To: design. Subject: kick-off, lower limb rehabilitation exoskeleton in a wheeled frame

Physiotherapy clinics want to get patients walking early after a stroke or spinal injury. Today two therapists move the legs by hand and a third holds the patient. We want one machine that holds the patient upright, moves both legs through a walking stride, and rolls along with one therapist steering from behind. We plan for 100 a year.

**Patient**
- Height 1.50 to 1.90 m, up to 100 kg, hips up to 350 mm wide.
- Gets in from an open front.
- Any share of the weight can be taken off the legs, and the share measured. The tallest patient's feet must hang at least 40 mm clear of the floor.

**Motion**
- Hip 20° back to 40° forward.
- Knee straight to 60° bent while the thigh is 10° or more forward.
- Toes must not drag. Walking speed 0.15 m/s.

**Loads**
- 1,000 N of body weight carried by the machine.
- 500 N down on one foot, also on its ball.
- 500 N down where a hand rests.
- A 150 N spasm against a thigh.

**Room and mass**
- Pushed straight, it passes a doorway 1,000 mm wide and 2,000 mm high.
- Length up to 1,600 mm with the legs hanging.
- Mass up to 130 kg.

**Supply and safety**
- 24 V on board, 250 W average for 1.5 hours, no cable on the floor.
- Patient and therapist can each stop it. The legs must not drop when power goes, and the patient must be brought down without power.
- Indoor use, wiped down daily. IEC 60601-1 and IEC 80601-2-78 apply.

Our shop does general machining, sheet and tube work, welding, coating and electrical assembly. Regular suppliers cover castings, forgings, extrusions, plastics and rubber moulding, printing, upholstery, springs, gears and circuit boards.

The designer's answer:

**Where the weight hangs**

The whole patient may hang in the machine, so I settle the lifting first. An overhead hoist is the obvious way. But a 1.90 m patient on a 41 mm stack of sole and plate, raised 50 mm, has his head at 1.99 m. A beam above that fails the 2,000 mm door. I lift him from behind instead, on a carriage that also carries the legs. A saddle under the hips takes the weight; belt and straps only keep the trunk upright.

The patient sits 420 mm ahead of the guides: 981 N × 0.42 m = 412 N m. Arms and legs bring the tilt to about 570 N m. One central shaft with two bushes 300 mm apart would load each with 570 / 0.3 = 1,900 N, over the 1,570 N of a 30 mm housed ball bush. Two shafts halve that to 950 N. Between them stands a 4,000 N self-locking actuator. It lifts the patient and about 63 kg of carriage and legs, or 1.6 kN. It can push but not pull, so on the way down nothing presses harder than the load's own weight, and its lower pin is a load pin that measures the relief.

The saddle's arm is 6061 plate, 15 mm thick and 28 mm deep. At 1,000 N and 140 mm it sees 140 N m / 1,960 mm³ = 71 MPa.

The frame is two triangular sides of welded box tube, tied behind the patient, so the front stays open. The front wheels run in slots in the 100 × 60 mm rails; beside the rails they would take room from the feet. They do not swivel. Four castors would let the frame drift sideways, so only the rear pair swivels, with foot brakes. The hips lie 222 mm behind the front axle, so the patient's weight stays between the wheels.

**Getting torque to the knee**

Each leg has powered hip and knee. The worst steady hip load is the longest leg held straight at the 50° stop. Patient's and machine's leg weigh an estimated 25.6 kg with their centre 0.43 m out: 25.6 × 9.81 × 0.43 × sin 50° = 83 N m. The knee alone needs about 24 N m there.

A frameless motor, a size 25 strain wave unit of 160 to 1 and a spring-applied brake make a drive about 140 mm long. At the knee it does not fit. The knee lies 298 mm from the midline; outward the drive would reach 440 mm, while the side frames begin at 410 mm. Inward it would reach 166 mm, where the patient's own knee is. So I put the knee drive on the arm, 118 mm behind the hip, and work the knee through a 170 mm crank, a rod and a lever on the shank. This also keeps 2.7 kg of reducer, motor and brake off the swinging leg.

The rod has a price: in a stride it puts 1.45 to 1.77 times the knee's torque on the hip drive. The hip therefore gets the stronger set. Its motor gives 1.4 × 160 × 0.6 = 134 N m, above the reducer's rated 87. The held leg's 83 N m comes near that on an estimated mass, but there the rod's push carries about 30 N m of it. With the knee well bent the rod pulls instead, so the hip drive's worst pose has to be worked out with weighed legs. The servo drive's 30 A give 200 N m of the 229 that the reducer bears. The knee's torque is capped by the hip: 87 / 1.77 = 49 N m rated, and 110 N m peak. The brakes hold 320 N m at the hip and 160 N m at the crank.

The ankle needs no motor. Foot and footplate weigh 2.8 kg, centred 50 mm ahead of the ankle, or 1.4 N m. A tension spring with three anchor holes gives 4.4, 5.7 or 7 N m and keeps the toes up.

**One machine, many legs**

The thigh telescopes from 370 to 460 mm with a click every 10 mm, the shank from 350 to 475 mm. Two screws in a slot clamp each. The rod must follow the thigh, so its halves have one hole for each click. An M10 screw slides each arm 45 mm sideways on two profile rails. The legs lean 6° inward: the drives need width at the hips, and the lean brings each ankle 79 mm nearer the midline. The lift has 325 mm of stroke, so short legs can stride on the floor and the longest hang clear.

**Making a hundred a year**

At this volume I avoid hard tooling. Frame tubes are S235, sawn and welded in a jig; sheets are laser cut and bent. Leg links, cranks and drive beams are milled from 7075, since they swing or carry the swinging parts. Each motor housing has its spigot, stator seat and bearing seat turned in one chucking, because the air gap is only 0.6 mm. Drive caps and arm hoods are printed in PA12, which allows closed shapes without a mould. The deep cabinet cover is vacuum formed in ABS over a plug with 4° of draft. Reducers, motors, brakes, bearings, guides, actuator, wheels and buckles are bought.

**Power, cables and stopping**

A 24 V, 20 Ah battery sits under the rear cabinet. Two 8 mm cables run to each arm in hanging loops that take up the lift's travel. No cable crosses a hip or knee: a thin rod through each hollow drive carries a magnet back to a sensor on the arm, and the knee's angle follows from crank and hip. One stop button faces the therapist, another is on the right arm. Either cuts the drives and the lift and lets the brakes close. A patient with a paralysed right arm reaches neither, so the left arm needs one too. Both stop circuits must run out to it and back, which takes four cores where the left arm's cables have two free. A further cable and its hanging loop have to be worked out. A mat under the frame's head stops a rise onto a hand, and a red lever lowers the patient without power.

**Assembly and service**

The welded, coated frame gets its wheels and shaft feet. The carriage goes in, and the lift shafts drop through its bushes from above. Arms with drives and legs are built on the bench and screwed to the width guides. Electronics, covers, harness and seat follow. Motors and encoders come out from the arm's inner side, under a cap with three screws.

**Check against the memo**

- **Patient size:** the leg settings cover the range by my estimate, to be confirmed in fittings. Hip width is met: 387 mm between the pads at their closest point, arms out.
- **Entry and relief:** the front is open, met. Relief is measured by the load pin, to be calibrated. The lift sets any share with the legs at rest, but on a rigid saddle it changes through the stride. How far, and whether the saddle needs a spring, must be settled before release. Foot clearance is met: a level sole hangs 73 mm clear. The toe spring draws a limp foot to its 20° stop, where the heel hangs 22 mm lower, or about 51 mm clear, with some left for sag under load. A stroke of 300 mm would leave that heel only 26 mm, so the actuator has 325 mm and the frame's head stands high enough for it. Fully raised, the tallest patient's head is at 1,900 + 41 + 73 = 2,014 mm, so he must be lowered by 35 mm for doors, which still keeps his heels 16 mm off the floor.
- **Hip:** met, 25° back to 50° forward.
- **Knee:** met, about 67° with the thigh 10° forward. With the thigh plumb the crank's stop allows only 55°, and 19° at full hip extension.
- **Toes and speed:** to be tested. At 0.15 m/s a 480 mm stride takes 3.2 s, and the knee's fastest twelfth is 25° in 0.27 s, or 94°/s against 105. That is an average, and the knee has just reversed, so its peak may pass 105. But the crank stands almost still then: the thigh's forward swing bends the knee through the rod. The hip averages 57°/s against 110, and its peak has to be measured.
- **Loads:** to be tested over the whole path. The footplate's flange passes 500 N × 66 mm = 33 N m to an ear only 42 mm wide. If that width took it all, a 5 mm sheet would see 33,000 / 175 = 189 MPa, close to the yield of 5052-H32. That is no margin, so the sheet is 8 mm thick, for 33,000 / 448 = 74 MPa, or 107 MPa beside its two screw holes, and I still test this place first. So thick a sheet needs a round bend, 12 mm inside. The flat under the 100 mm sole is therefore only 94 mm wide, and the sandal's rivet plates clear the bend by 1 mm. The knee's peak torque puts 760 N on the shin bracket, or 130 MPa. On the ball of the foot, 500 N put up to 500 × 108 / 22 = 2,500 N on the ankle's stop pin.
- **Doorway:** met, 881 mm wide with the castors trailing and 1,700 mm high fully raised. A castor turned sideways stands out 80 mm.
- **Length:** met, 1,390 mm.
- **Mass:** the sum is about 115 kg. That is inside 130 but over my own aim of 100; to be weighed.
- **Running time:** 480 Wh against 375 Wh, to be tested.
- **Stops:** the therapist's is provided for, to be tested. The patient's is missed for anyone with a paralysed right arm, until the left arm has its own.
- **Holding and lowering:** provided for in the design but for the left stop, the brakes' release and a lowering control that no foot can catch, to be tested.
- **Both standards:** not shown. The risk file, single faults and tipping on a slope have to be worked out.
- **Daily wiping:** not shown either. Webbing, hook and loop and the battery tray's air openings need a cleaning method and protection from drips.

I accept some weak spots. A nearly straight knee at rated torque uses all of the hip's rating. The joint brakes have no hand release, so after a stop the patient is lowered and unstrapped. A hand caught by a locked leg would stay caught, so each brake needs a hand release; its room has to be worked out, and so has the push that turns the reducer backward. The thigh and its rod must be reset together. At the narrowest setting the longest legs' sandals pass the lift's lever by an estimated 8 mm, which I will check on the first machine. A foot could catch there, so a pull cable from the rear must replace the lever, with no arm left on that side of the gearbox. Its way past the battery's post and the place of its handle have to be worked out.

The model that follows lacks the left stop, the brakes' hand release and the pull cable, and I will not release it before all three are in and the question of the saddle's spring is settled.

design.py (build123d, millimetres) builds the pieces and their assembly, and ends with product, the parts list, where each made piece names the folder of its shop programs. Part 1 of 5:

FILE: design.py
"""Lower limb rehabilitation exoskeleton in a wheeled frame. x: the patient's left, y: backward, z: up."""

import math
from collections import defaultdict, namedtuple
from contextlib import contextmanager
from functools import cache

from build123d import *


# ---- Pose ----
SIDES = {1: "left", -1: "right"}
HIP_ANGLE = {1: -19, -1: 14}  # forward of plumb
KNEE_ANGLE = {1: 1, -1: 5}  # bent
ANKLE_ANGLE = {1: 14, -1: 1}  # toe up
HIP_RANGE, KNEE_RANGE, ANKLE_RANGE = (-25, 50), (0, 90), (-20, 20)
SWING_HIP = 30  # the knee bends furthest while the thigh swings forward
THIGH, THIGH_RANGE, THIGH_STEP = 400, (370, 460), 10
SHANK, SHANK_RANGE = 360, (350, 475)  # with the thigh, for patients of 1.50 to 1.90 m
LIFT_RANGE = (-85, 240)  # from the place as drawn: the shortest legs stride on the floor, and the longest hang 50 clear of it, even by the heel of a limp foot
WIDTH_RANGE = (-42, 3)  # the arms stop 25 short of the side frames
LIMP_LEG, LIMB_CENTRE = {"thigh": 10, "shank": 4.65, "foot": 1.45}, 0.43  # kg of a 100 kg patient, and how far down a limb they lie

# ---- Frame ----
HALF_WIDTH = 440
RAIL_W, RAIL_H, RAIL_WALL, RAIL_R = 100, 60, 1.5, 4
RAIL_X, RAIL_Z = HALF_WIDTH - RAIL_W / 2, 208
RAIL_IN, RAIL_TOP, RAIL_LOW = HALF_WIDTH - RAIL_W, RAIL_Z + RAIL_H / 2, RAIL_Z - RAIL_H / 2
RAIL_FRONT, RAIL_REAR, NOSE = -595, 700, 26
HEEL_EDGE = [(-210, RAIL_H / 2), (-160, 61, 3), (-22, 61, 3), (NOSE + 2, 0, 3), (0, 1 - RAIL_H / 2)]
SIDE_T, SIDE_WALL, SIDE_R = 30, 1.2, 2.5  # a side frame's tubes
SKIN, SKIN_SET = 0.8, 1  # its sheets, set in from the tubes' faces
RIM_W = SIDE_T - 2 * (SKIN + SKIN_SET)
SIDE_X, SIDE_IN = HALF_WIDTH - SIDE_T / 2, HALF_WIDTH - SIDE_T
STRUT, SLOPE = 70, 48
STRUT_RUN = STRUT / math.sin(math.radians(SLOPE))  # its level width
RISE = math.tan(math.radians(SLOPE))
STRUT_HEEL = RAIL_FRONT + STRUT_RUN  # where its underside leaves the rail
UPRIGHT, UPRIGHT_Y = 60, 35
GUSSET_Y = STRUT_HEEL + 2 + STRUT / 2
HANDLE, HANDLE_TOP, HANDLE_END = 50, 1249, 600
HANDLE_LOW = HANDLE_TOP - HANDLE
HANDLE_CORNERS = (RAIL_FRONT + (HANDLE_TOP - RAIL_TOP) / RISE, STRUT_HEEL + (HANDLE_LOW - RAIL_TOP) / RISE)  # y of the mitre, above and below
HANDLE_MITRE = math.degrees(math.atan2(HANDLE_CORNERS[1] - HANDLE_CORNERS[0], HANDLE))
SIDE_EDGE = [(74, 620), (145, 845, 10), (612, 858, 10), (612, 1097, 10), (375, 1097, 10), (415, HANDLE_LOW)]
PLAQUE, PLAQUE_AT = (290, 122), (440, 963)
APEX_EDGE = [(STRUT_HEEL + (665 - RAIL_TOP) / RISE, 665), (UPRIGHT_Y - UPRIGHT / 2, 705)]
CROSS, CROSS_WALL, CROSS_Y, SPUR_FRONT = 60, 2, 510, 150
WALL_Y, WALL_T, WALL_Z, WALL_WING, WALL_FLANGE = 380, 1.5, (505, 1240), (862, 1088), 22
WALL_BACK, WALL_MID = WALL_Y + WALL_T, sum(WALL_WING) / 2
HEAD_LOW, HEAD_T, HEAD_Y, HEAD_X = 1245, 8, (97, 447), 372
HEAD_BEAM, HEAD_BOLTS, HEAD_RIB = 30, (-310, -105, 105, 310), 22
HEAD_BEAM_Y, HEAD_BEAM_Z = WALL_BACK + HEAD_BEAM / 2, HEAD_LOW - HEAD_BEAM / 2
WALL_RIVETS, RIVET_HOLE = range(-350, 351, 140), 4.1  # the wall hangs on the head beam by 4 mm blind rivets
HOOD_T, HOOD_HEM, HOOD_CREASE, HOOD_TOP, HOOD_SCREW_X, HOOD_PLUG, HOOD_PLUG_D = 1.2, 1242, 1280, 1322, 298, (255, 1282), 60
HOOD_FRONT, HOOD_REAR = HEAD_Y[0] - HOOD_T, HEAD_Y[1] + HOOD_T
HOOD_EDGE = [(HOOD_REAR, HOOD_HEM), (HOOD_REAR, HOOD_CREASE, 6), (365, HOOD_TOP, 6), (155, HOOD_TOP, 6), (HOOD_FRONT, HOOD_CREASE, 6), (HOOD_FRONT, HOOD_HEM)]
MAT_T, MAT_REAR, MAT_LEAD_X, MAT_NOTCH = 9, 378, 45, 12  # the safety mat under the head
BOSS_D, BOSS_L = 18, 12  # tapped weld boss
WHEEL_D, WHEEL_W, WHEEL_HUB, WHEEL_Y = 200, 46, 50, -472
FORK_T, FORK_L, FORK_BOLT_Y, FORK_BOLT_Z = 3, 164, 68, 212
FORK_H = RAIL_TOP - RAIL_WALL - FORK_T - WHEEL_D / 2  # its bridge bears under the rail's top
WHEEL_X = RAIL_IN + RAIL_WALL + BOSS_L + FORK_T + WHEEL_HUB / 2
CASTOR_X, CASTOR_Y, CASTOR_BOSS, CASTOR_BORE = 405, 655, 30, 38
SHAFT_D, SHAFT_X, SHAFT_Y = 30, 325, 170
FOOT_Z, FOOT_H, FOOT_IN, FOOT_BOLT_Y, FOOT_SEAT = 220, 40, -16, 27, -4
SHAFT_LOW = FOOT_Z + FOOT_H / 2
TRAY_W, TRAY_T, TRAY_LOW, TRAY_DEEP, TRAY_TOP = 570, 2, 412, 96, 530
TRAY_BOLTS = [(x, 518) for x in (-240, 0, 240)]
BATTERY, BATTERY_BOLTS = (400, 80, 82), [(x, y) for x in (-32, 32) for y in (-22, 22)]
BATTERY_Y = WALL_BACK + TRAY_DEEP / 2
BATTERY_POST_Y, BATTERY_SEAT_T = 414, 3  # the tray stands on the lift spur
CABINET_W, CABINET_Z, CABINET_DEEP, CABINET_T, CABINET_RIM = 536, (532, 1150), 92, 2, 26
CABINET_SCREWS = [(x, z) for x in (-284, 284) for z in (570, 850, 1110)]
PANEL_Z, PANEL_X = 1070, {"stop": 0, "lift": -90, "switch": -150, "charge": 150}  # the therapist's controls
PANEL, PANEL_T, PANEL_HOLE = (350, 50), 2, 22.3  # backs them inside the cover
MAIN_BOARD, MAIN_BOARD_Z, BOARD_T, STANDOFF = (240, 140), 800, 1.6, 10
MAIN_HOLES = [(x, y) for x in (-115, 0, 115) for y in (-65, 65)]
FEED_D, FEED_X, GLAND_Z = 8, (56, 92), 620  # the two cables to each arm
CLIP_X, CLIP_REACH, CLIP_Z = 73, 13, (735, 755)
GLANDS = [(s * x, GLAND_Z) for s in SIDES for x in FEED_X] + [(-18, 585)]
SENSOR_CABLE, SENSOR_GLAND = 5, (18, 585)
TIE_MOUNT_H, BATTERY_SOCKET = 4, 175
TIE_MOUNTS = {"battery low": (185, 620), "battery high": (190, 760), "switch": (110, 950), "lift switch": (75, 950), "mat low": (MAT_LEAD_X, 950), "mat high": (MAT_LEAD_X, 1110),
              "stop": (0, 950), "charger": (-120, 950)}

# ---- Carriage ----
HIP_X, HIP_Y, HIP_Z, LEAN = 340, -250, 860, 6
DECK_Z, DECK_X, DECK_Y, DECK_T, SKIRT_Z = 992, 382, (101, 373), 1.5, 872
DECK_SCREWS = (-250, -90, 90, 250)
PELVIS_BACK, PELVIS_T, PELVIS_X, PELVIS_LOW = 140, 15, 372, 680
PELVIS_FRONT = PELVIS_BACK - PELVIS_T
BUSH_Z = (645, 945)  # patient and arms tilt the carriage with 570 N m, or 950 N a bush
GUIDE_X, GUIDE_Z, SADDLE_X, SADDLE_T = 302, 85, 310, 12  # width guides, above and below the hip
SCREW_Y, SCREW_Z, SCREW_PITCH = 111, 722, 1.5  # width screw
BLOCK_T, COLLAR_T, NUT_L, BLOCK_BOLT = 15, 8, 24, 12
BLOCK_X = PELVIS_X - BLOCK_T
NUT_X = BLOCK_X - COLLAR_T - WIDTH_RANGE[1] - NUT_L
TAB_H, TAB_W, TAB_T, TAB_PLAY, TAB_SHIM = 37, 38, 6, 0.75, 0.5  # shims take up the play, so that the nuts cannot draw the tabs in
LIFT_Y = PELVIS_BACK + TAB_T + TAB_H
FLANGE, FLANGE_Z = (100, 120), 885
FLANGE_BOLTS = [(x, z) for x in (-38, 38) for z in (-48, 48)]
BACK_Y, BACK_T, BACK_W, BACK_Z = -76, 4, 370, (900, 1460)
EAR_SLOT, EAR_SLOT_Z, STRAP_SLIDER_Y = (88, 108), (1436, 1444), -105
POST_W, POST_H, POST_Z, POST_BOLTS = 60, 40, (712, 1364), (960, 1160, 1340)
PAD_W, PAD_T, PAD_Z, PAD_R = 368, 25, (902, 1400), 30
PAD_FACE = BACK_Y - BACK_T - PAD_T - 1
BELT_Z, BELT_H, BELT_X, BELT_DEEP, BELT_T = 1060, 122, 212, 260, 4
STRAP_X, CHEST_Y, CHEST_Z, SHOULDER_Z = 158, -356, 1240, (1345, 1420)
STRAP_W, CHEST_W, WEB_T, ARMPIT_Z = 38, 25, 2, 1128
CHEST_BUCKLE_X, SHOULDER_BUCKLE_Z, TWO_WEBS = -56, 1160, 2 * WEB_T + 0.1
SEAT, SEAT_NOSE, SEAT_Y, SEAT_DROP, SEAT_SCREWS = (170, 130, 30), 44, -250, 60, (-25, 30)  # its top lies so far under the hips' axis
SEAT_LOW = HIP_Z - SEAT_DROP - SEAT[2]
SEAT_ARM_T, SEAT_ARM_H, SEAT_ARM_W, SEAT_BOLTS, SEAT_STEP = 15, 28, 34, (735, 835), 12
BELT_BOLTS, BELT_PLATE_T, BELT_BACKING_T, STRAP_BOLT_Z = [(x, z) for x in (-38, 38) for z in (-40, 40)], 6, 3, 1160
STRAP_RIVETS, STRAP_PLATE_T = (-9, 9), 1.5
SLEEVE, WASHER_T = 10, 1.6  # steel sleeves take the force of M6 screws in foam and plastic

# ---- Arm and drives: x backward, y up and z outward from the hip, in the leaning plane of the leg ----
KNEE_DRIVE, CRANK, ROD, LEVER = 118, 170, THIGH + 80, (135, 120)  # lever: below and behind the knee
BEAM_R, BEAM_L, BEAM_NOSE, BEAM_OUT, BEAM_IN = 58, 335, -136, -11, -42
BEAM_MID = (BEAM_OUT + BEAM_IN) / 2
BEAM_BOLTS, BEAM_DOWELS, SHELF_BOLTS = (-42, 0, 42), (-21, 21), (61, 175, 225)  # the tray's first screw lies midway between two stop pins
OUTPUT_Z, HUB_IN, HUB_FLOOR = 10, 8, 17
LUG_W, LUG_R, LUG_OUT, LUG_TURN, HIP_STOP_R, STOP_PIN_D, OVERRUN = 16, 70, 19, 10, 65, 10, 1
CRANK_STOP, CRANK_PIN = 34, (66.5, 135)  # so far above level the crank's lug meets its pin, which has this radius and angle
GUARD_R, GUARD_ANGLES, GUARD_WALL, GUARD_FOOT, GUARD_SCREWS = (50, 76), (28, 148), 2.5, 6, [(60, 24), (-66, 48)]
CASE_FLANGE, CASE_PCD = 108, 100
STATOR_Z, ROTOR_Z, ROTOR_WEB, ROTOR_RACE = -47.5, -44.5, 16, 5
LEAD_INSET, LEAD_ANGLES = 4.5, (74, 106)
KEY_AT, CAP_SEAT = -8, -7  # from the motor housing's end
CUP_AT, ENCODER_AT, CAP_END = -0.5, -9, -17  # from the rotor shaft's end
CAP_WALL, CAP_INSET = 2.5, 5.5
HIP_PAD_W, HIP_PAD_T = 100, 8
ENCODER_D, ENCODER_HOLES = 54, [(-22, 0), (22, 0)]
SENSOR_ROD, SENSOR_OVER, SENSOR_THREAD = 3, 25, 12
ROD_W, ROD_T, ROD_Z, ROD_TIP = 18, 10, 0, 290  # its halves lap at ROD_Z
THIGH_SETTINGS = range(THIGH_RANGE[0], THIGH_RANGE[1] + 1, THIGH_STEP)
PIN_D, PIN_L, PIN_THREAD, PIN_SHIM, ROD_BUSH = 10, 12, 13, 1.5, 14  # ISO 7379 shoulder screw 10 x 12, which leaves the rod 0.5 of float
CRANK_R, EYE_R, CRANK_IN, LEVER_IN = 44, 13, ROD_Z + ROD_T + PIN_SHIM, ROD_Z + PIN_SHIM
CRANK_OUT, LEVER_OUT = CRANK_IN + PIN_THREAD, LEVER_IN + PIN_THREAD
LEVER_PINS, LEVER_FLOOR, LEVER_SLOT = [(54, 24), (86, 24)], 13, 114
SHELF_T = 8  # the tray on the beam
SHELF_TOP = BEAM_R + SHELF_T
SERVO, SERVO_X, SERVO_Z, SERVO_HOLES = (70, 50, 16), (3, KNEE_DRIVE + 3), -38, [(-31, 0), (31, 0)]
SERVO_SOCKETS = {"motor": (-22, 17, 13, 10), "hall": (-6, 19, 13, 6), "brake": (7, 19, 7, 6), "encoder": (21, 19, 13, 6), "supply": (0, -15, 25, 10)}
HUB_BOARD, HUB_X, HUB_SPACER = (70, 54), 276, 6
LANE_X, LANES = 200, {"screen": 16, "knee": 33, "hip": 47}  # where the leads are tied to the tray
HUB_HOLES = [(x, y) for x in (-30, 30) for y in (-22, 22)]
COVER_T, COVER_SHEET, COVER_IN, COVER_SEAM, COVER_NOSE = 3, 2, 240, -138, -380
STRIPE_Y, STRIPE_Z, STRIPE_W = -235, (932, 980), 2.4  # the groove that runs up and along the arm's flank
ARM_STOP = (-258, 962)  # second stop button, on the right arm's flank
COVER_EDGE = [(COVER_SEAM + 0.3, 920), (-118, 920, 4), (-16, 762, 3), (0, 772, 3), (-34, SKIRT_Z, 4), (DECK_Y[0] - 1.5, SKIRT_Z)]
COVER_HEM, COVER_POST_D = 922, 12
COVER_POSTS, COVER_POST_Z = {"hood": (-54, KNEE_DRIVE / 2), "cover": (172, 320)}, -58
REST_X, REST_Y, REST_BOLTS, REST_BOLT_Z = (302, 364), (-605, -318), (-85, -125), -19
REST_POCKETS = [(-444, -404, 941), (-588, -558, 962)]  # under the pad: from, to and floor
REST_SEAT, REST_BORE = 27, 19
REST_PAD = (60, 200, 8)
SCREEN, SCREEN_HOLES = (160, 122, 20), [(x, y) for x in (-25, 25) for y in (-25, 25)]
SCREEN_SOCKET = (62, -25)
SCREEN_BAR, SCREEN_BAR_T, SCREEN_POST_Y, SCREEN_POST_Z = 22, 16, -395, (945, 972, 1120)
SCREEN_LINK, SCREEN_LINK_ANGLE, SCREEN_STEM, SCREEN_NECK = 85, 44, 70, 30
SCREEN_BACK, SCREEN_ALONG = Vector(0.8, -0.45, -0.4).normalized(), Vector(0.35, 0.9, -0.3)

# ---- Legs: x down the link, y backward, z outward ----
THIGH_R, THIGH_END, THIGH_IN, THIGH_OUT = 46, 334, -22, 36
THIGH_WAY, THIGH_FLOOR, THIGH_CLAMPS, THIGH_GIB, THIGH_DETENT, GIB_Z = 24, -4, (250, 280), 115, 175, -13
NOTCH_D, NOTCH_DEEP = 6.6, 1.2
SLIDER_L, SLIDER_IN = 298, -20
CAP_D, CAP_SEAT_D = 71, 66
KNEE_R, KNEE_W, TONGUE_W, KNEE_STOP_R, KNEE_CAP_D = 32, 76, 40, 27, 44
KNEE_SCREWS = (-27, 27)  # set screws that keep the knee pin from turning
KNEE_RACE = 9  # width of the 6002 bearings
SHANK_END, SHANK_W, SHANK_WAY, SHANK_FLOOR, SHANK_CLAMPS = 365, 34, 20, -5, (272, 318)
ANKLE_BAR_L, ANKLE_BAR_IN, ANKLE_IN, ANKLE_OUT = 216, -23, -26, -18
EAR_T, EAR_BOLTS, ANKLE_STOP_R = 10, [(x, y) for x in (40, 68) for y in (-13, 13)], 22
ANKLE_PIN_D, ANKLE_PIN_L, ANKLE_PILOT = 18, 16.2, 2  # it leaves the foot 0.2 of end play
EAR_IN = ANKLE_IN - 1 - EAR_T
SPRING_TOP, SPRING_LOW, SPRING_STEP = (-110, -27), (29, -62), 10  # anchors of the toe spring; the upper one has three holes, for 4.4, 5.7 and 7 N m at a level foot
SPRING_D, SPRING_WIRE, SPRING_HOOK, ANCHOR_D = 14, 2, 12, 6
BRACKET_T, BRACKET_W, BAND_W, BAND_T = 10, 28, 70, 4
Cuff = namedtuple("Cuff", "down seat tail centre wide deep drop", defaults=[0])  # drop: the band's middle below its bracket
CUFFS = {"upper": Cuff(162, 27, 50, -184, 90, 100, 20), "lower": Cuff(314, 21, 42, -175, 84, 82)}
CUFF_BOLTS, CUFF_RIVETS, CUFF_PLATE_W, CUFF_PLATE_T, CUFF_PAD_T = (-12, 4), (-10, 10), 44, 2, 6
CUFF_OUT, CUFF_IN = 20, 6  # so far a thigh's bracket slides each way in its slot
THIGH_PAD_W = 96
SHIN = Cuff(145, -14, 36, -142, 84, 76)
SHIN_BRACKET_W, SHIN_BRACKET_END, SHIN_PLATE_T, SHIN_R = 45, 54, 2, 61
SHIN_STUDS = {6: [(12, 0)], 4: [(-16, -11), (-16, 11)]}  # by their threads
SHIN_GUIDE, SHIN_GUIDE_Z, SHIN_GUIDE_BOLTS, SHIN_GUIDE_SEAT, SHIN_KNOB_L = (36, 80, 20), 2, (-31, 31), 11.5, 16
FOOT_DROP, FOOTPLATE_T, FOOT_W, FOOT_Y, FOOT_MID = 98, 8, 94, (-185, 85), 66  # the ankle lies 67 over the insole; the flat ends where the flange's bend begins
FOOT_FLANGE, BALL_Y = (-152, 40), -108
VAMP_T, VAMP_H, INSTEP_H, INSTEP_Y, INSTEP_TILT = 4, 82, 125, 14, 24
PAN_T, PAN_WALL, PAN_RIVET_Z, VAMP_PLATES = 2, (-150, 38), 12, (-20, 20)  # the straps are riveted to the walls of a pan under the sole
PAN_SCREWS, TREAD_HOLE = [(x, y) for x in (-32, 32) for y in (-125, 25)], 12
SOLE_W, SOLE_T, INSOLE_T, TREAD_T = 100, 20, 10, 3

# ---- Stock tubes along z: width, height, wall, corner, from, to, mitre at each end ----
Tube = namedtuple("Tube", "w h wall r low high start end", defaults=(0, 0))
STRUT_MITRE = HANDLE_MITRE - SLOPE
TUBES = {
    "rail": Tube(RAIL_W, RAIL_H, RAIL_WALL, RAIL_R, RAIL_FRONT, RAIL_REAR),
    "strut": Tube(STRUT, SIDE_T, SIDE_WALL, SIDE_R, 0, (HANDLE_TOP - RAIL_TOP) * STRUT_RUN / STRUT - STRUT / 2 / RISE + STRUT / 2 * math.tan(math.radians(STRUT_MITRE)), 90 - SLOPE, STRUT_MITRE),
    "gusset": Tube(STRUT, SIDE_T, SIDE_WALL, SIDE_R, 0, (GUSSET_Y - STRUT_HEEL) * RISE, 0, SLOPE),
    "upright": Tube(UPRIGHT, SIDE_T, SIDE_WALL, SIDE_R, 0, (UPRIGHT_Y - STRUT_HEEL) * RISE, 0, SLOPE),
    "handle": Tube(HANDLE, SIDE_T, SIDE_WALL, SIDE_R, sum(HANDLE_CORNERS) / 2 - HANDLE_END, 0, HANDLE_MITRE),
    "cross_tube": Tube(CROSS, CROSS, CROSS_WALL, RAIL_R, -RAIL_IN, RAIL_IN),
    "lift_spur": Tube(CROSS, CROSS, CROSS_WALL, RAIL_R, 0, CROSS_Y - CROSS / 2 - SPUR_FRONT),
    "head_beam": Tube(HEAD_BEAM, HEAD_BEAM, SIDE_WALL, SIDE_R, -SIDE_IN, SIDE_IN),
    "battery_post": Tube(HANDLE, SIDE_T, SIDE_WALL, SIDE_R, 0, TRAY_LOW - BATTERY_SEAT_T - RAIL_TOP),
    "back_arm": Tube(CROSS, CROSS, CROSS_WALL, RAIL_R, 0, PELVIS_FRONT - TAB_T - BACK_Y - POST_H),
    "back_post": Tube(POST_H, POST_W, 2, 3, *(z - FLANGE_Z for z in POST_Z)),
}

# ---- Metric screws ----
PITCH = {3: 0.5, 4: 0.7, 5: 0.8, 6: 1, 8: 1.25, 10: 1.5, 12: 1.75}
CLEAR = {3: 3.4, 4: 4.5, 5: 5.5, 6: 6.6, 8: 9, 10: 11}
CAP_HEAD = {3: (5.5, 2.5), 4: (7, 3), 5: (8.5, 4), 6: (10, 5), 8: (13, 6), 10: (16, 8)}  # head, key
BUTTON_HEAD = {4: (7.6, 2.5), 5: (9.5, 3), 6: (10.5, 4), 8: (14, 5), 10: (17.5, 6)}
SUNK_HEAD = 11.2  # ISO 10642 M5
LOCK_NUT = {6: (10, 5.2, 7), 8: (13, 6.8, 9.2), 10: (16, 8.4, 11.4)}  # flats, hexagon, height

GEAR_RATIO = 160
GEAR_OD = 115  # flange diameter
GEAR_FT = 9  # flange thickness
GEAR_PCD = 102  # flange bolt circle
GEAR_N = 12  # flange screws
GEAR_HOLE = 4.5  # flange screw holes
GEAR_BODY = 90  # body diameter below and above the flange, h7 below
GEAR_DEPTH = 27.5  # body below the seat
GEAR_OUTZ = 21  # output face above the seat
GEAR_L = 55.5  # length of the hollow shaft, which is the length over all
GEAR_BORE = 29  # free bore for cables
GEAR_SHAFT = 35  # shaft diameter at the output
GEAR_OUTD = 76  # output face diameter
GEAR_OPCD = 57  # output bolt circle
GEAR_ON = 12  # output threads
GEAR_OM = 4  # output thread
GEAR_IND = 42  # input end diameter, h7
GEAR_IPCD = 35.5  # input bolt circle
GEAR_IM = 3  # input threads, six, for a pulley or rotor

Motor = namedtuple("Motor", "od stack length gap_d bore rim")  # stator's outside, laminations, length over the windings, stator's inside, rotor's bore, bare rim
MOTOR_GAP = 0.6  # air gap between rotor and stator
MOTOR_SLOTS = 18  # stator slots
MOTOR_POLES = 20  # rotor poles

Brake = namedtuple("Brake", "od length pcd")  # coil body, length from the mounting face, circle of the three screws
BRAKE_HOLE = 3.2  # hole for a mounting screw
BRAKE_SLEEVE = 5.5  # diameter of the spacer sleeves round the screws
BRAKE_FLANGE = 3  # thickness of the steel flange on z = 0; 0 if the disc rubs on the machine's own face
BRAKE_DISC = 5  # friction disc's thickness
BRAKE_PLATE = 3  # armature plate's thickness
BRAKE_GAP = 0.15  # air gap when braked
BRAKE_BORE = 8  # hub's bore, H7
BRAKE_KEY = 2  # keyway's width
BRAKE_KH = 1  # keyway's depth in the hub
BRAKE_HUB = 14  # hub's outer diameter
BRAKE_HL = 10  # hub's length
BRAKE_WIRE = 1.3  # lead's outer diameter

WAVE_OD, WAVE_ID, WAVE_T, WAVE_HIGH = 20.6, 17.2, 0.3, 1.2  # wave washer for a 21 mm bearing, at its working height

Drive = namedtuple("Drive", "motor brake case_d floor end shaft_end")  # the housing's diameter, floor and end, and the rotor shaft's end
KNEE = Drive(Motor(70, 10, 20, 51, 40, 2), Brake(56, 32, 48), 78, -67, -77, -115)
HIP = Drive(Motor(85, 13, 24, 63, 51, 2.2), Brake(65, 34, 58), 93, -70, -80, -120)  # the stronger one: it bears the pull of the knee's rod too

LIFT_RET = 545  # pin to pin, drawn in; with the stroke added when out
LIFT_PIN = 10.2  # pin holes
LIFT_LUG = 28  # rear eye's width and thickness
LIFT_ROD = 25  # rod diameter, also the front eye's thickness
LIFT_TUBE = 38  # tube diameter
LIFT_MOTOR = 46  # motor diameter
LIFT_OFF = 46  # tube's axis to motor's axis
LIFT_CAN = 92  # motor length above the gearbox
LIFT_GEAR = 45  # gearbox height
RELEASE_AT, RELEASE_SEAT, RELEASE_HUB = (LIFT_LUG / 2 + 4 + LIFT_GEAR / 2, -LIFT_OFF / 2), LIFT_MOTOR / 2 + 3, 22  # spindle of the lowering lever, on the gearbox's flank
RELEASE_T, LOAD_PIN_HEAD = 8, 8  # the lever and the load pin's head lie flat, so that the left foot swings past them

PLUNGER_D = 8  # thread, M
PLUNGER_L = 18  # body length, without the nose
PLUNGER_NOSE = 4.5  # ball diameter
PLUNGER_S = 1.5  # stroke; the nose stands out as far
PLUNGER_SLOT = 0  # screwdriver slot's width; 0 with a hexagon socket
PLUNGER_HEX = 4  # hexagon socket across flats; 0 with a slot
PLUNGER_DEEP = 3.2  # depth of the slot or socket

Buckle = namedtuple("Buckle", "strap w h length socket slot bar wall ring")
CHEST_BUCKLE = Buckle(CHEST_W, 31, 8, 49, 31, 3.5, 3.2, 1.4, 6)
SHOULDER_BUCKLE = Buckle(STRAP_W, 43.5, 8.5, 63, 41, 4, 4, 1.5, 7.5)

BUSH_SHAFT = 30  # shaft diameter (h6, hardened)
BUSH_H = 30  # shaft's centre from the seat
BUSH_W = 78  # width
BUSH_L = 72  # length along the shaft
BUSH_T = 59.5  # overall height
BUSH_WING = 49  # height at the screws
BUSH_D = 45  # bush diameter
BUSH_LB = 64  # length of the bush or bushes inside
BUSH_BX = 58  # screws' pitch across
BUSH_BY = 58  # screws' pitch along the shaft
BUSH_TH = 8  # thread in the seat
BUSH_DEEP = 18  # thread depth
BUSH_HOLE = 7  # hole on through the block, for a smaller screw from the far side

GUIDE_L = 140  # rail length; cut to order
GUIDE_WR = 15  # rail width
GUIDE_HR = 15  # rail height
GUIDE_WAIST = 11  # rail width between the ball tracks
GUIDE_PITCH = 60  # rail holes' pitch
GUIDE_END = 6  # least distance from a rail hole to the rail's end
GUIDE_HOLE = 4.5  # rail's screw hole
GUIDE_HEAD = 7.5  # counterbore diameter
GUIDE_SINK = 5.3  # counterbore depth
GUIDE_H = 28  # height from the rail's underside to the carriage's top
GUIDE_GAP = 4.3  # carriage's height above the rail's underside
GUIDE_W = 34  # carriage width
GUIDE_BODY = 34  # carriage width below the flange; W where it has none
GUIDE_FLANGE = 7  # flange thickness
GUIDE_LC = 61.4  # carriage length over its end caps
GUIDE_LB = 39.4  # length of its steel block
GUIDE_BX = 26  # carriage holes' pitch along the rail
GUIDE_BY = 26  # carriage holes' pitch across
GUIDE_TH = 4  # carriage holes' thread
GUIDE_DEEP = 5  # carriage holes' thread depth

CASTOR_D = 125  # wheel diameter
CASTOR_W = 32  # tread width
CASTOR_H = 155  # height from the floor to the head's top
CASTOR_OFF = 40  # axle's distance from the swivel axis
CASTOR_HEAD = 50  # swivel head diameter
CASTOR_CUP = 5  # height of the head's fixed cup
CASTOR_T = 2.5  # sheet thickness of the fork
CASTOR_KING = 12  # diameter of the king pin
CASTOR_STEM = 12  # stem diameter, 0 for a bolt hole
CASTOR_STEML = 25  # stem length above the head, 0 for a bolt hole
CASTOR_PITCH = 1.75  # thread pitch, 0 for a plain stem or a bolt hole
CASTOR_HOLE = 0  # bolt hole through the head, 0 for a stem
CASTOR_HUB = 36  # room between the fork's legs, the hub's length
CASTOR_AXLE = 8  # axle diameter
CASTOR_BRAKE = 1  # 1 with a brake pedal, 0 without
CASTOR_REACH = 114.5  # farthest reach behind the swivel axis: the wheel or the pedal

STOP_D = 22  # threaded body in the hole
STOP_COLLAR = 29.5  # collar diameter
STOP_COLLAR_H = 11  # collar height
STOP_HEAD = 40  # mushroom head diameter
STOP_HEAD_H = 19  # head height
STOP_RISE = 39  # head's top above the panel, without a key
STOP_TRAVEL = 5  # travel to the latch
STOP_KEY_D = 0  # lock barrel in the head, 0 for twist release
STOP_PANEL = 2  # panel thickness that it is drawn for
STOP_MAX_PANEL = 5  # thickest panel
STOP_NUT = 29  # fixing ring diameter
STOP_NUT_H = 6  # fixing ring height
STOP_DEEP = 47  # depth behind the panel's front, without solder tabs
STOP_BLOCK_W = 10  # width of one contact block
STOP_BLOCK_L = 38  # length of the contact blocks
STOP_BLOCKS = 2  # contact blocks side by side
STOP_SCREW = 5.5  # head of a terminal screw, turned from behind (0: solder tabs)
STOP_TERM_W = 0  # solder tab's width (0: screw terminals)
STOP_TERM_T = 0  # solder tab's thickness
STOP_TERM_L = 0  # solder tab's length


# ======== Features ========
CUT, COMMON = Mode.SUBTRACT, Mode.INTERSECT
XY, YZ, XZ = Plane.XY, Plane.YZ, Plane.XZ
ZX = Plane.ZX  # points (z, x), heights along +y


def sin(angle):
    return math.sin(math.radians(angle))


def cos(angle):
    return math.cos(math.radians(angle))


def polar(radius, angle):
    return radius * cos(angle), radius * sin(angle)


def bolt_circle(d, count, start=0, x=0):
    return [(x + d / 2 * cos(start + k * 360 / count), d / 2 * sin(start + k * 360 / count)) for k in range(count)]


def box(x0, x1, y0, y1, r=0):
    return [(x0, y0, r), (x1, y0, r), (x1, y1, r), (x0, y1, r)]


def both(half):
    """An outline that is symmetric about its first axis."""
    return half + [(p[0], -p[1], *p[2:]) for p in reversed(half)]


def outline(points):
    """The face inside the corners (x, y) or (x, y, radius)."""
    corners, edges = [], []
    for before, point, after in zip([points[-1], *points], points, [*points[1:], points[0]]):
        at, r = Vector(*point[:2]), point[2] if len(point) > 2 else 0
        a, b = (Vector(*before[:2]) - at).normalized(), (Vector(*after[:2]) - at).normalized()
        half = a.get_angle(b) / 2
        reach = r * cos(half) / sin(half)
        corners.append((at + a * reach, at + (a + b).normalized() * (r / sin(half) - r) if r else None, at + b * reach))
    for (start, middle, end), following in zip(corners, [*corners[1:], corners[0]]):
        if middle is not None:
            edges.append(Edge.make_three_point_arc(start, middle, end))
        if (following[0] - end).length > 1e-6:
            edges.append(Edge.make_line(end, following[0]))
    face = Face(Wire(edges))
    return face if face.normal_at().Z > 0 else -face


def disc(d, x=0, y=0):
    return Face(Wire.make_circle(d / 2, Plane((x, y, 0))))


def sector(radii, angles, low, high, mode=Mode.ADD):
    return revolve(outline(box(*radii, low, high)).moved(Rot(0, 0, angles[0]) * XZ.location), Axis.Z, angles[1] - angles[0], mode=mode)


def prism(points, low, high, plane=XY, mode=Mode.ADD):
    return extrude(outline(points).moved(plane.offset(low).location), high - low, dir=plane.z_dir, mode=mode)


def boss(d, low, high, spots=((0, 0),), plane=XY, mode=Mode.ADD):
    low, high = sorted((low, high))
    return extrude([disc(d, *spot).moved(plane.offset(low).location) for spot in spots], high - low, dir=plane.z_dir, mode=mode)


def drill(d, low, high, spots=((0, 0),), plane=XY):
    boss(d, low, high, spots, plane, CUT)


def tap(size, face, end, spots=((0, 0),), plane=XY):
    """Blind threads from face to end; the core hole goes three pitches further."""
    drill(size, face, end, spots, plane)
    drill(size - PITCH[size], face, end + math.copysign(3 * PITCH[size], end - face), spots, plane)


def spun(points, mode=Mode.ADD):
    """Revolves the outline (radius, z) about z."""
    return revolve(outline(points).moved(XZ.location), Axis.Z, mode=mode)


def lead_in(d, face, size, x=0, y=0):
    """Chamfers a bore's mouth; size is negative on a face that looks down."""
    with Locations((x, y, face - size / 2)):
        Cone(*[d / 2, d / 2 + abs(size)][:: 1 if size > 0 else -1], abs(size), mode=CUT)


def turned(points):
    with BuildPart() as part:
        spun(points)
    return part.part


def ring(bore, d, length):
    return turned(box(bore / 2, d / 2, 0, length))


def plate(points, t, holes=(), windows=()):
    """A flat blank; holes are (diameter, spots)."""
    with BuildPart() as part:
        prism(points, 0, t)
        for d, spots in holes:
            drill(d, 0, t, spots)
        for window in windows:
            prism(window, 0, t, mode=CUT)
    return part.part


def tube(name):
    t = TUBES[name]
    start, end = (t.w * math.tan(math.radians(a)) / 2 for a in (t.start, t.end))
    with BuildPart() as part:
        prism(box(-t.w / 2, t.w / 2, -t.h / 2, t.h / 2, t.r), t.low - t.w, t.high + t.w)
        prism(box(t.wall - t.w / 2, t.w / 2 - t.wall, t.wall - t.h / 2, t.h / 2 - t.wall, t.r - t.wall), t.low - t.w, t.high + t.w, mode=CUT)
        for z, rise, way in ((t.low, start, -1), (t.high, end, 1)):
            prism([(-t.w, z - 2 * rise), (t.w, z + 2 * rise), (t.w, z + way * 3 * t.w), (-t.w, z + way * 3 * t.w)], -t.h, t.h, XZ, CUT)
    return part.part


def other_hand(piece, plane):
    with BuildPart() as part:
        mirror(piece, plane)
    return part.part


class Strip:
    """A sheet that is bent about lines along y. Its underside follows the path (x, z, inner radius), and it lies to the left of it."""

    def __init__(self, t, path, width=0, rolled=False):
        self.t, self.width, self.legs, self.bends, self.holes, self.windows, self.edge = t, width, [], [], [], [], None
        points = [Vector(p[0], 0, p[1]) for p in path]
        ways = [(b - a).normalized() for a, b in zip(points, points[1:])]
        s, start = 0, points[0]
        for way, onward, corner, point in zip(ways, ways[1:], points[1:], path[1:]):
            angle, r = math.degrees(math.atan2(-way.cross(onward).Y, way.dot(onward))), point[2]
            reach = (r + t * (angle > 0)) * math.tan(math.radians(abs(angle)) / 2)
            length = (corner - start).dot(way) - reach
            roll = rolled or r >= max(8 * t, 12)
            k = 0.5 if roll or r > 3 * t else 0.43 if r > t else 0.38
            allowance = math.radians(abs(angle)) * (r + k * t)
            self.legs.append((s, s + length, start, way))
            self.bends.append((s + length + allowance / 2, angle, r, k, roll))
            s, start = s + length + allowance, corner + onward * reach
        self.length = s + (points[-1] - start).length
        self.legs.append((s, self.length, start, ways[-1]))

    def along(self, leg, x, z):
        """Where a point of that leg lies on the blank."""
        s, _, start, way = self.legs[leg]
        return s + (Vector(x, 0, z) - start).dot(way)

    def pierce(self, d, leg, x, z, across=(0,)):
        self.holes += [(d, self.along(leg, x, z), y) for y in across]
        return self

    def blank(self):
        edge = outline(self.edge or box(0, self.length, -self.width / 2, self.width / 2, min(4, self.width / 8)))
        return Face(edge.outer_wire(), [f.outer_wire() for f in [*(disc(*h) for h in self.holes), *map(outline, self.windows)]])

    def folded(self):
        blank = self.blank()
        with BuildPart() as part:
            for (s0, s1, start, way), bend in zip(self.legs, [*self.bends, None]):
                up = way.cross(Vector(0, 1, 0))
                lie = Plane(start - way * s0, way, up)
                leg = (blank & outline(box(s0, s1, -1000, 1000))).faces()[0]
                extrude(leg.moved(lie.location), self.t, dir=up)
                if bend:
                    angle, r = bend[1:3]
                    ys = [v.Y for v in leg.vertices() if abs(v.X - s1) < 1e-4]
                    section = outline(box(min(ys), max(ys), 0, self.t)).moved(lie.location * YZ.offset(s1).location)
                    revolve(section, Axis(lie.from_local_coords((s1, 0, self.t + r if angle > 0 else -r)), (0, -angle, 0)), abs(angle))
        return part.part


def band(t, width, a, b, r):
    """A strap round a limb, 2a by 2b outside."""
    under = t + 0.4 - b
    return Strip(t, [(r - a + 2, under), (a, under, r - t), (a, b, r - t), (-a, b, r - t), (-a, -b, r - t), (a - r + 4, -b)], width, True)


def arch(t, width, a, low, high, r):
    """A strap over the foot, 2a wide inside."""
    return Strip(t, [(-a, low), (-a, high, r), (a, high, r), (a, low)], width, True)


def under_flap(t, width, a, low, high, r):
    """Half an arch, which is folded over the foot first."""
    return Strip(t, [(-a, low), (-a, high, r), (a - r, high)], width, True)


def over_flap(t, width, a, low, high, r):
    """The other half, which is pulled tight over the first and holds there by hook and loop."""
    return Strip(t, [(-a - t - 0.1, high - r - 6), (-a - t - 0.1, high + t + 0.1, r + t), (a, high + t + 0.1, r), (a, low)], width, True)


def sewn_loop(buckle):
    """Webbing comes from +x under a buckle's socket, rises through its slot, and is sewn back on itself. The path starts at its end."""
    slot, top = buckle.socket - buckle.bar - WEB_T, TWO_WEBS + buckle.h + WEB_T
    return [(slot + 62, TWO_WEBS), (slot + 20, TWO_WEBS, 4), (slot + 10, top, 4), (slot, top, WEB_T), (slot, 0, WEB_T)]


def ladder(buckle):
    """Webbing comes from +x under a buckle's plug, goes up the inner slot and down the outer, and jams its own tail. The path starts at the tail."""
    bar, top = buckle.length - buckle.socket - 1.5 * buckle.bar - buckle.slot, TWO_WEBS + buckle.h + WEB_T
    return [(bar + 5, TWO_WEBS, WEB_T), (bar + 5, top, WEB_T), (bar - 5, top, WEB_T), (bar - 5, 0, WEB_T)]


# ======== Frame ========
@cache
def make_left_rail():
    """x outward, y down, z backward."""
    with BuildPart() as part:
        add(tube("rail"))
        prism(wheel_slot(), 0, RAIL_H, ZX, CUT)
        drill(CLEAR[8], -RAIL_W, 0, [(RAIL_Z - FORK_BOLT_Z, WHEEL_Y + y) for y in (-FORK_BOLT_Y, FORK_BOLT_Y)], YZ)
        drill(BOSS_D + 0.2, -RAIL_W, 0, [(RAIL_Z - FOOT_Z, SHAFT_Y + y) for y in (-FOOT_BOLT_Y, FOOT_BOLT_Y)], YZ)
        prism(castor_hole(), -RAIL_H, RAIL_H, ZX, CUT)
    return part.part


def wheel_slot():
    return box(WHEEL_Y - FORK_L / 2 - 6, WHEEL_Y + FORK_L / 2 + 6, -43, 33, 6)


def castor_hole():
    r, x = CASTOR_BOSS / 2 + 0.1, CASTOR_X - RAIL_X
    return box(CASTOR_Y - r, CASTOR_Y + r, x - r, x + r, r)


def make_right_rail():
    return other_hand(make_left_rail(), YZ)


def make_strut():
    return tube("strut")


def make_gusset():
    return tube("gusset")


def make_upright():
    return tube("upright")


def make_handle():
    return tube("handle")


def make_cross_tube():
    return tube("cross_tube")


def make_lift_spur():
    return tube("lift_spur")


def make_head_beam():
    with BuildPart() as part:
        add(tube("head_beam"))
        drill(BOSS_D + 0.2, 0, HEAD_BEAM, [(z, 0) for z in HEAD_BOLTS], ZX)
        drill(RIVET_HOLE, -HEAD_BEAM, 0, [(0, z) for z in WALL_RIVETS], YZ)
    return part.part


def make_battery_post():
    return tube("battery_post")


def make_battery_seat():  # caps the post; the battery's screws clamp the tray on it
    return plate(box(-41, 41, BATTERY_POST_Y - BATTERY_Y - HANDLE / 2 - 4, 31, 8), BATTERY_SEAT_T, [(CLEAR[5], BATTERY_BOLTS)])


def make_side_plate():
    y = UPRIGHT_Y + UPRIGHT / 2
    return plate([(y, SIDE_EDGE[0][1]), *SIDE_EDGE, (HANDLE_CORNERS[1], HANDLE_LOW), (y, RAIL_TOP + (y - STRUT_HEEL) * RISE)], SKIN)


def side_rim_strip():
    y, z = SIDE_EDGE[3][:2]
    return Strip(SKIN, [*SIDE_EDGE[:4], (y - 40, z)], RIM_W)


def make_side_rim():
    return side_rim_strip().folded()


def notch_rim_strip():
    y, z = SIDE_EDGE[3][:2]
    return Strip(SKIN, [(y - 40, z), SIDE_EDGE[4], (SIDE_EDGE[5][0] - 0.5, HANDLE_LOW - 1)], RIM_W)


def make_notch_rim():
    return notch_rim_strip().folded()


def make_plaque():
    return plate(box(-PLAQUE[0] / 2, PLAQUE[0] / 2, -PLAQUE[1] / 2, PLAQUE[1] / 2, 5), 1.5)


def make_apex_plate():
    y = APEX_EDGE[1][0]
    return plate([*APEX_EDGE, (y, RAIL_TOP + (y - STRUT_HEEL) * RISE)], SKIN)


def make_apex_rim():
    return plate(box(3, math.dist(*APEX_EDGE), -RIM_W / 2, RIM_W / 2), SKIN)


def make_weld_boss():
    """In a tube's wall it is welded in its chamfer and dressed flush."""
    return turned([(4, 0), (BOSS_D / 2 - 1, 0), (BOSS_D / 2, 1), (BOSS_D / 2, BOSS_L - 0.5), (BOSS_D / 2 - 0.5, BOSS_L), (4, BOSS_L)])


def make_castor_boss():
    collar, top = RAIL_LOW - CASTOR_H, RAIL_TOP - CASTOR_H
    with BuildPart() as part:
        spun([(0, 0), (21, 0), (22, 1), (22, collar), (CASTOR_BOSS / 2, collar), (CASTOR_BOSS / 2, top - 1), (CASTOR_BOSS / 2 - 1, top), (12, top), (12, top - CASTOR_BORE), (0, top - CASTOR_BORE)])
        tap(12, 0, 28)
    return part.part


def make_lift_tab():
    return plate([(0, -TAB_W / 2), (TAB_H + 16, -TAB_W / 2, 16), (TAB_H + 16, TAB_W / 2, 16), (0, TAB_W / 2)], TAB_T, [(LIFT_PIN, [(TAB_H, 0)])])


def make_nose_cap():
    """Its hollow spigot is bonded into the rail's end."""
    w, h = RAIL_W / 2 - RAIL_WALL - 0.2, RAIL_H / 2 - RAIL_WALL - 0.2
    with BuildPart() as part:
        prism([(0, -RAIL_H / 2), (0, RAIL_H / 2), (-NOSE - 1, 1, 5)], -RAIL_W / 2, RAIL_W / 2, YZ)
        prism(box(-RAIL_H / 2, RAIL_H / 2, -RAIL_W / 2, RAIL_W / 2, RAIL_R), -40, 0, ZX, COMMON)
        prism(box(-h, h, -w, w, 3), 0, 20, ZX)
        prism(box(3 - h, h - 3, 3 - w, w - 3, 2), 0, 20, ZX, CUT)
        prism([(0, 3 - h), (5 - NOSE, 0), (0, h - 3)], 5 - w, w - 5, YZ, CUT)
    return part.part


def heel_cap_strip():
    """Closes the rail's rear end and covers the castor's boss."""
    return Strip(SKIN, HEEL_EDGE, RAIL_W)


def make_heel_cap():
    return heel_cap_strip().folded()


def make_heel_cheek():
    return plate([*HEEL_EDGE, (0, RAIL_H / 2)], SKIN)


def make_fork_cheek():
    """x up from the axle."""
    bolts = [(FORK_BOLT_Z - WHEEL_D / 2, y) for y in (-FORK_BOLT_Y, FORK_BOLT_Y)]
    return plate(both([(-15, 14, 12), (85, 30, 4), (85, FORK_L / 2, 4), (FORK_H, FORK_L / 2)]), FORK_T, [(10.3, [(0, 0)]), (CLEAR[8], bolts)])


def make_fork_bridge():
    x = WHEEL_HUB / 2 + FORK_T
    return plate(box(-x, x, -FORK_L / 2, FORK_L / 2), FORK_T, windows=[box(-16, 16, s * 8, s * 66, 8) for s in SIDES])


def make_shaft_foot():
    """The origin is on the shaft's axis, level with the screws. The shaft stands on its top, and is clamped where the lowered carriage puts it."""
    x, h, bolts = RAIL_IN - SHAFT_X, FOOT_H / 2, [(-FOOT_BOLT_Y, 0), (FOOT_BOLT_Y, 0)]
    with BuildPart() as part:
        prism(both([(FOOT_IN, 40, 5), (x, 40)]), -h, h)
        prism(box(-8.5, 8.5, -5.5, 5.5, 5.5), -h, h, mode=CUT)  # takes up 3 mm of weld pull each way
        drill(CLEAR[8], FOOT_IN, x, bolts, YZ)
        drill(15, FOOT_IN, FOOT_SEAT, bolts, YZ)
    return part.part


def make_head_plate():
    """A comb: the outer teeth tie the shafts to the head beam, and the inner ones back the safety mat."""
    (front, rear), (inner, outer), x, w = HEAD_Y, HEAD_BOLTS[2:], HEAD_X - HOOD_T - 1, HEAD_RIB / 2
    root, tip = front + HEAD_RIB, HEAD_BEAM_Y + HEAD_BEAM / 2
    half = [(x, front, 4), (x, root, 4), (SHAFT_X + 22, SHAFT_Y + 15, 30), (outer + 2 * w, SHAFT_Y + 60, 30), (outer + 2 * w, rear, 4), (outer - 2 * w, rear, 4), (outer - 2 * w, root, 25),
            (inner + w, root, 10), (inner + w, tip, 4), (inner - w, tip, 4), (inner - w, root, 10)]
    with BuildPart() as part:
        add(plate(half + [(-p[0], *p[1:]) for p in reversed(half)], HEAD_T, [(CLEAR[10], [(s * SHAFT_X, SHAFT_Y) for s in SIDES]), (CLEAR[8], [(b, HEAD_BEAM_Y) for b in HEAD_BOLTS])]))
        for y, way in zip(HEAD_Y, (1, -1)):
            tap(4, y, y + 10 * way, [(HEAD_T / 2, -HOOD_SCREW_X), (HEAD_T / 2, HOOD_SCREW_X)], ZX)
    return part.part


def head_hood_strip():
    strip = Strip(HOOD_T, HOOD_EDGE, 2 * HEAD_X)
    for leg in (0, -1):
        strip.pierce(CLEAR[4], leg, 0, HEAD_LOW + HEAD_T / 2, (-HOOD_SCREW_X, HOOD_SCREW_X))
    return strip


def make_head_hood():
    return head_hood_strip().folded()


def make_hood_end():
    with BuildPart() as part:
        prism([(*p[:2], p[2] + HOOD_T) if len(p) > 2 else p for p in HOOD_EDGE], 0, HOOD_T)
        prism(box(WALL_BACK - 1, WALL_BACK + HEAD_BEAM + 1, HEAD_BEAM_Z, HEAD_LOW + 1, 2), 0, HOOD_T, mode=CUT)
        drill(HOOD_PLUG_D, 0, HOOD_T, [HOOD_PLUG])
    return part.part


def rear_wall_strip():
    """y up from the middle of its wings. It is held at its top by the head beam, at its wings' flanges by the side frames, and at its foot by the battery tray."""
    a, (low, top), (under, over) = SIDE_IN + SKIN_SET, WALL_Z, WALL_WING
    strip = Strip(WALL_T, [(-a, WALL_FLANGE), (-a, 0, 2), (a, 0, 2), (a, WALL_FLANGE)])
    middle = strip.length / 2
    half = [(300, low, 6), (300, under, 20), (middle, under, 3), (middle, over, 3), (398, over, 3), (398, HEAD_LOW - HEAD_BEAM, 4), (HEAD_X, top, 4)]
    strip.edge = [(middle + s * x, z - WALL_MID, r) for s in SIDES for x, z, r in half[::s]]
    for d, spots in ((CLEAR[5], TRAY_BOLTS), (5.4, CABINET_SCREWS), (4.2, [(x, MAIN_BOARD_Z + z) for x, z in MAIN_HOLES]), (16.2, [*GLANDS, SENSOR_GLAND]),
                     (RIVET_HOLE, [(x, HEAD_BEAM_Z) for x in WALL_RIVETS])):
        for x, z in spots:
            strip.pierce(d, 1, x, 0, [z - WALL_MID])
    return strip


def make_rear_wall():
    return rear_wall_strip().folded()

def battery_tray_strip():
    strip = Strip(TRAY_T, [(0, TRAY_TOP - TRAY_LOW), (0, 0, 2), (TRAY_DEEP, 0, 2), (TRAY_DEEP, 40)], TRAY_W)
    strip.pierce(6.4, 0, 0, TRAY_BOLTS[0][1] - TRAY_LOW, [x for x, _ in TRAY_BOLTS])
    for x, y in BATTERY_BOLTS:
        strip.pierce(CLEAR[5], 1, TRAY_DEEP / 2 + y, 0, [x])
    middle = strip.along(1, TRAY_DEEP / 2, 0)
    strip.windows = [box(middle - 26, middle + 26, s * a, s * b, 10) for s in SIDES for a, b in ((55, 155), (175, 268))]  # air for the battery
    return strip


def make_battery_tray():
    return battery_tray_strip().folded()


def cabinet_form(grown=0):
    """The forming tool's plug: y up from the cover's open lower end, z out from the wall, 4 degrees of draft."""
    w, top, deep, draft = CABINET_W / 2 + grown, CABINET_Z[1] - CABINET_Z[0] + grown, CABINET_DEEP + grown, 6.5
    with BuildPart() as part:
        loft([outline(box(-w, w, -70, top, 36 + grown)), outline(box(draft - w, w - draft, draft - 70, top - draft, 36 + grown - draft)).moved(Pos(0, 0, deep))])
        fillet(part.edges().group_by(Axis.Z)[-1], 16 + grown)
    return part.part


def mat_notch():
    """The safety mat's lead enters the cabinet here."""
    top = CABINET_Z[1] - CABINET_Z[0]
    return box(-MAT_LEAD_X - MAT_NOTCH / 2, MAT_NOTCH / 2 - MAT_LEAD_X, top - 10, top + CABINET_RIM + 10)


def make_cabinet_cover():
    w, low = CABINET_W / 2 + CABINET_RIM, CABINET_Z[0]
    with BuildPart() as part:
        add(cabinet_form(CABINET_T))
        prism(box(-w, w, 0, CABINET_Z[1] - low + CABINET_RIM), 0, CABINET_T)
        add(cabinet_form(), mode=CUT)
        prism(box(-w, w, -100, 0), 0, 2 * CABINET_DEEP, mode=CUT)
        drill(CLEAR[4], 0, CABINET_T, [(x, z - low) for x, z in CABINET_SCREWS])
        prism(mat_notch(), 0, MAT_NOTCH, mode=CUT)
        drill(PANEL_HOLE, 0, 2 * CABINET_DEEP, [(x, PANEL_Z - low) for x in PANEL_X.values()])
    return part.part


def make_switch_plate():  # spreads a blow on the stop button over the cover
    return plate(box(-PANEL[0] / 2, PANEL[0] / 2, -PANEL[1] / 2, PANEL[1] / 2, 8), PANEL_T, [(PANEL_HOLE, [(x, 0) for x in PANEL_X.values()])])


# ======== Carriage ========
def bush_bolts(side):
    return [(side * SHAFT_X + x, z + y - HIP_Z) for z in BUSH_Z for x in (-BUSH_BX / 2, BUSH_BX / 2) for y in (-BUSH_BY / 2, BUSH_BY / 2)]


def guide_bolts(side):
    return [(side * GUIDE_X + x, z) for z in (-GUIDE_Z, GUIDE_Z) for x in (-GUIDE_PITCH, 0, GUIDE_PITCH)]


def block_bolts(side):
    return [(side * (BLOCK_X + BLOCK_T / 2), SCREW_Z - HIP_Z + z) for z in (-BLOCK_BOLT, BLOCK_BOLT)]


def width_stop(side):
    return side * (NUT_X + WIDTH_RANGE[0] - 3), SCREW_Z - HIP_Z + BLOCK_BOLT


def pelvis_blank():
    windows = [box(s * a, s * b, c, d, 12) for s in SIDES for a, b, c, d in ((84, 232, -156, -36), (84, 232, -14, 104), (262, 346, -62, 36), (292, 346, -168, -108), (308, 342, -240, -190))]
    low, ear, inner = PELVIS_LOW - HIP_Z, BUSH_Z[0] - HIP_Z - 40, SHAFT_X - 42
    half = [(inner - 30, low, 20), (inner, ear, 10), (PELVIS_X, ear, 10), (PELVIS_X, DECK_Z - DECK_T - HIP_Z, 4)]
    return plate(half + [(-p[0], *p[1:]) for p in reversed(half)], PELVIS_T, windows=[*windows, box(-62, 62, -156, -50, 12), box(-22, 22, -8, 58, 12)])


def pelvis_holes():
    holes = [(CLEAR[8], [(x, z + FLANGE_Z - HIP_Z) for x, z in FLANGE_BOLTS])]
    for side in SIDES:
        holes += [(CLEAR[8], bush_bolts(side)), (4, guide_bolts(side)), (CLEAR[5], block_bolts(side)), (5.99, [width_stop(side)]), (5, [(side * CLIP_X, z - HIP_Z) for z in CLIP_Z])]
    return holes


def make_pelvis_plate():
    """x to the left, y up from the hips, z forward from its back."""
    top = DECK_Z - DECK_T - HIP_Z
    with BuildPart() as part:
        add(pelvis_blank())
        for d, spots in pelvis_holes():
            drill(d, 0, PELVIS_T, spots)
        tap(4, top, top - 10, [(PELVIS_T / 2, x) for x in DECK_SCREWS], ZX)
    return part.part


def deck_strip():
    middle = sum(DECK_Y) / 2
    strip = Strip(DECK_T, [(DECK_X, SKIRT_Z - DECK_Z), (DECK_X, 0, 6), (-DECK_X, 0, 6), (-DECK_X, SKIRT_Z - DECK_Z)], DECK_Y[1] - DECK_Y[0])
    for side in SIDES:
        strip.pierce(38, 1, side * SHAFT_X, 0, [SHAFT_Y - middle])
    for x in DECK_SCREWS:
        strip.pierce(CLEAR[4], 1, x, 0, [PELVIS_BACK - PELVIS_T / 2 - middle])
    return strip


def make_deck():
    return deck_strip().folded()


def make_shaft_ring():
    """Snaps into the deck: a barb on a thin skirt."""
    catch = -DECK_T - 0.2
    return turned([(15.5, 0), (17.8, 0), (17.8, -8), (18.6, -8), (19.35, -3), (19.35, catch), (18.85, catch), (18.85, 0), (23, 0), (23, 2), (22, 3), (15.5, 3)])


def make_post_flange():
    x, y = FLANGE[0] / 2, FLANGE[1] / 2
    waist = CROSS / 2 + 6
    half = [(x, -y, 12), (x, -38, 6), (waist, -26, 8), (waist, 26, 8), (x, 38, 6), (x, y, 12)]
    return plate(half + [(-p[0], *p[1:]) for p in reversed(half)], TAB_T, [(CLEAR[8], FLANGE_BOLTS)])


def make_back_arm():
    return tube("back_arm")


def make_back_post():
    with BuildPart() as part:
        add(tube("back_post"))
        drill(BOSS_D + 0.2, -POST_H, 0, [(0, z - FLANGE_Z) for z in POST_BOLTS], YZ)
        drill(BOSS_D + 0.2, -POST_H, POST_H, [(0, z - FLANGE_Z) for z in SEAT_BOLTS], YZ)
    return part.part


def make_seat_boss():  # welded into both walls of the back post, so that the seat's screws cannot crush it
    r, bore = BOSS_D / 2, CLEAR[8] / 2
    return turned([(bore, 0), (r - 1, 0), (r, 1), (r, POST_H - 1), (r - 1, POST_H), (bore, POST_H)])


def seat_arm_threads():
    """Three heights of the seat, which bring the patient's hips in line with the drives."""
    return [z + k * SEAT_STEP for z in SEAT_BOLTS for k in (-1, 0, 1)]


def seat_arm_blank():
    low, top, front, tip = SEAT_BOLTS[0] - 2 * SEAT_STEP, SEAT_BOLTS[1] + 2 * SEAT_STEP, BACK_Y - SEAT_ARM_W, SEAT_Y + SEAT_SCREWS[0] - 20
    return plate([(BACK_Y, low), (BACK_Y, top), (front, top, 16), (front, SEAT_LOW, 30), (tip, SEAT_LOW), (tip, SEAT_LOW - SEAT_ARM_H, 12),
                  (front, SEAT_LOW - SEAT_ARM_H, 18), (front, low, 12)], SEAT_ARM_T)


def make_seat_arm():  # carries the raised patient from the back post
    """x backward, y up."""
    middle = SEAT_ARM_T / 2
    with BuildPart() as part:
        add(seat_arm_blank())
        tap(8, BACK_Y, BACK_Y - 18, [(z, middle) for z in seat_arm_threads()], YZ)
        drill(CLEAR[8], SEAT_LOW - SEAT_ARM_H, SEAT_LOW, [(middle, SEAT_Y + y) for y in SEAT_SCREWS], ZX)
    return part.part


def make_back_plate():
    w, high = BACK_W / 2, BACK_Z[1] - BACK_Z[0]
    half = [(w, 0, PAD_R), (w, high, 8), (70, high, 20), (45, high - 62, 20)]
    windows = [box(s * 52, s * 140, a, b, 20) for s in SIDES for a, b in ((30, 115), (205, 410))]
    windows += [box(*(s * x for x in EAR_SLOT), *(z - BACK_Z[0] for z in EAR_SLOT_Z), 3) for s in SIDES]
    holes = [(CLEAR[8], [(0, z - BACK_Z[0]) for z in POST_BOLTS]), (4.2, strap_rivets()), (CLEAR[6], harness_bolts(BACK_Z[0]))]
    return plate(half + [(-p[0], *p[1:]) for p in reversed(half)], BACK_T, holes, windows)


def harness_bolts(level):
    """The screws of the belt and of the shoulder straps' lower ends, above that level."""
    return [(x, BELT_Z + z - level) for x, z in BELT_BOLTS] + [(s * STRAP_X, STRAP_BOLT_Z - level) for s in SIDES]


def strap_rivets():
    return [(s * STRAP_X + x, BACK_Z[1] - BACK_Z[0] - 14) for s in SIDES for x in STRAP_RIVETS]


def pad_form(grown=0, below=0):
    w, h = PAD_W / 2 + grown, (PAD_Z[1] - PAD_Z[0]) / 2 + grown
    with BuildPart() as part:
        prism(box(-w, w, -h, h, PAD_R + grown), -below, PAD_T + grown)
        if grown:
            fillet(part.edges().group_by(Axis.Z)[-1], grown)
    return part.part


def make_back_pad():
    with BuildPart() as part:
        add(pad_form())
        drill(18, 0, PAD_T, harness_bolts(sum(PAD_Z) / 2))
    return part.part


def make_pad_cover():
    with BuildPart() as part:
        add(pad_form(1))
        add(pad_form(), mode=CUT)
        drill(SLEEVE + 0.2, 0, PAD_T + 1, harness_bolts(sum(PAD_Z) / 2))
    return part.part


def trunk_belt_strip():
    strip = band(BELT_T, BELT_H, BELT_X, BELT_DEEP / 2, 120)
    for x, z in BELT_BOLTS:
        strip.pierce(CLEAR[6], 2, x, 0, [z])
    return strip


def make_trunk_belt():
    return trunk_belt_strip().folded()


def belt_plate_shape():
    return box(-75, 75, -54, 54, 10)


def belt_window():
    return box(-55, 55, -26, 26, 12)


def make_belt_plate():  # lies inside the belt and holds the trunk upright against the back pad
    return plate(belt_plate_shape(), BELT_PLATE_T, [(6, BELT_BOLTS)], [belt_window()])
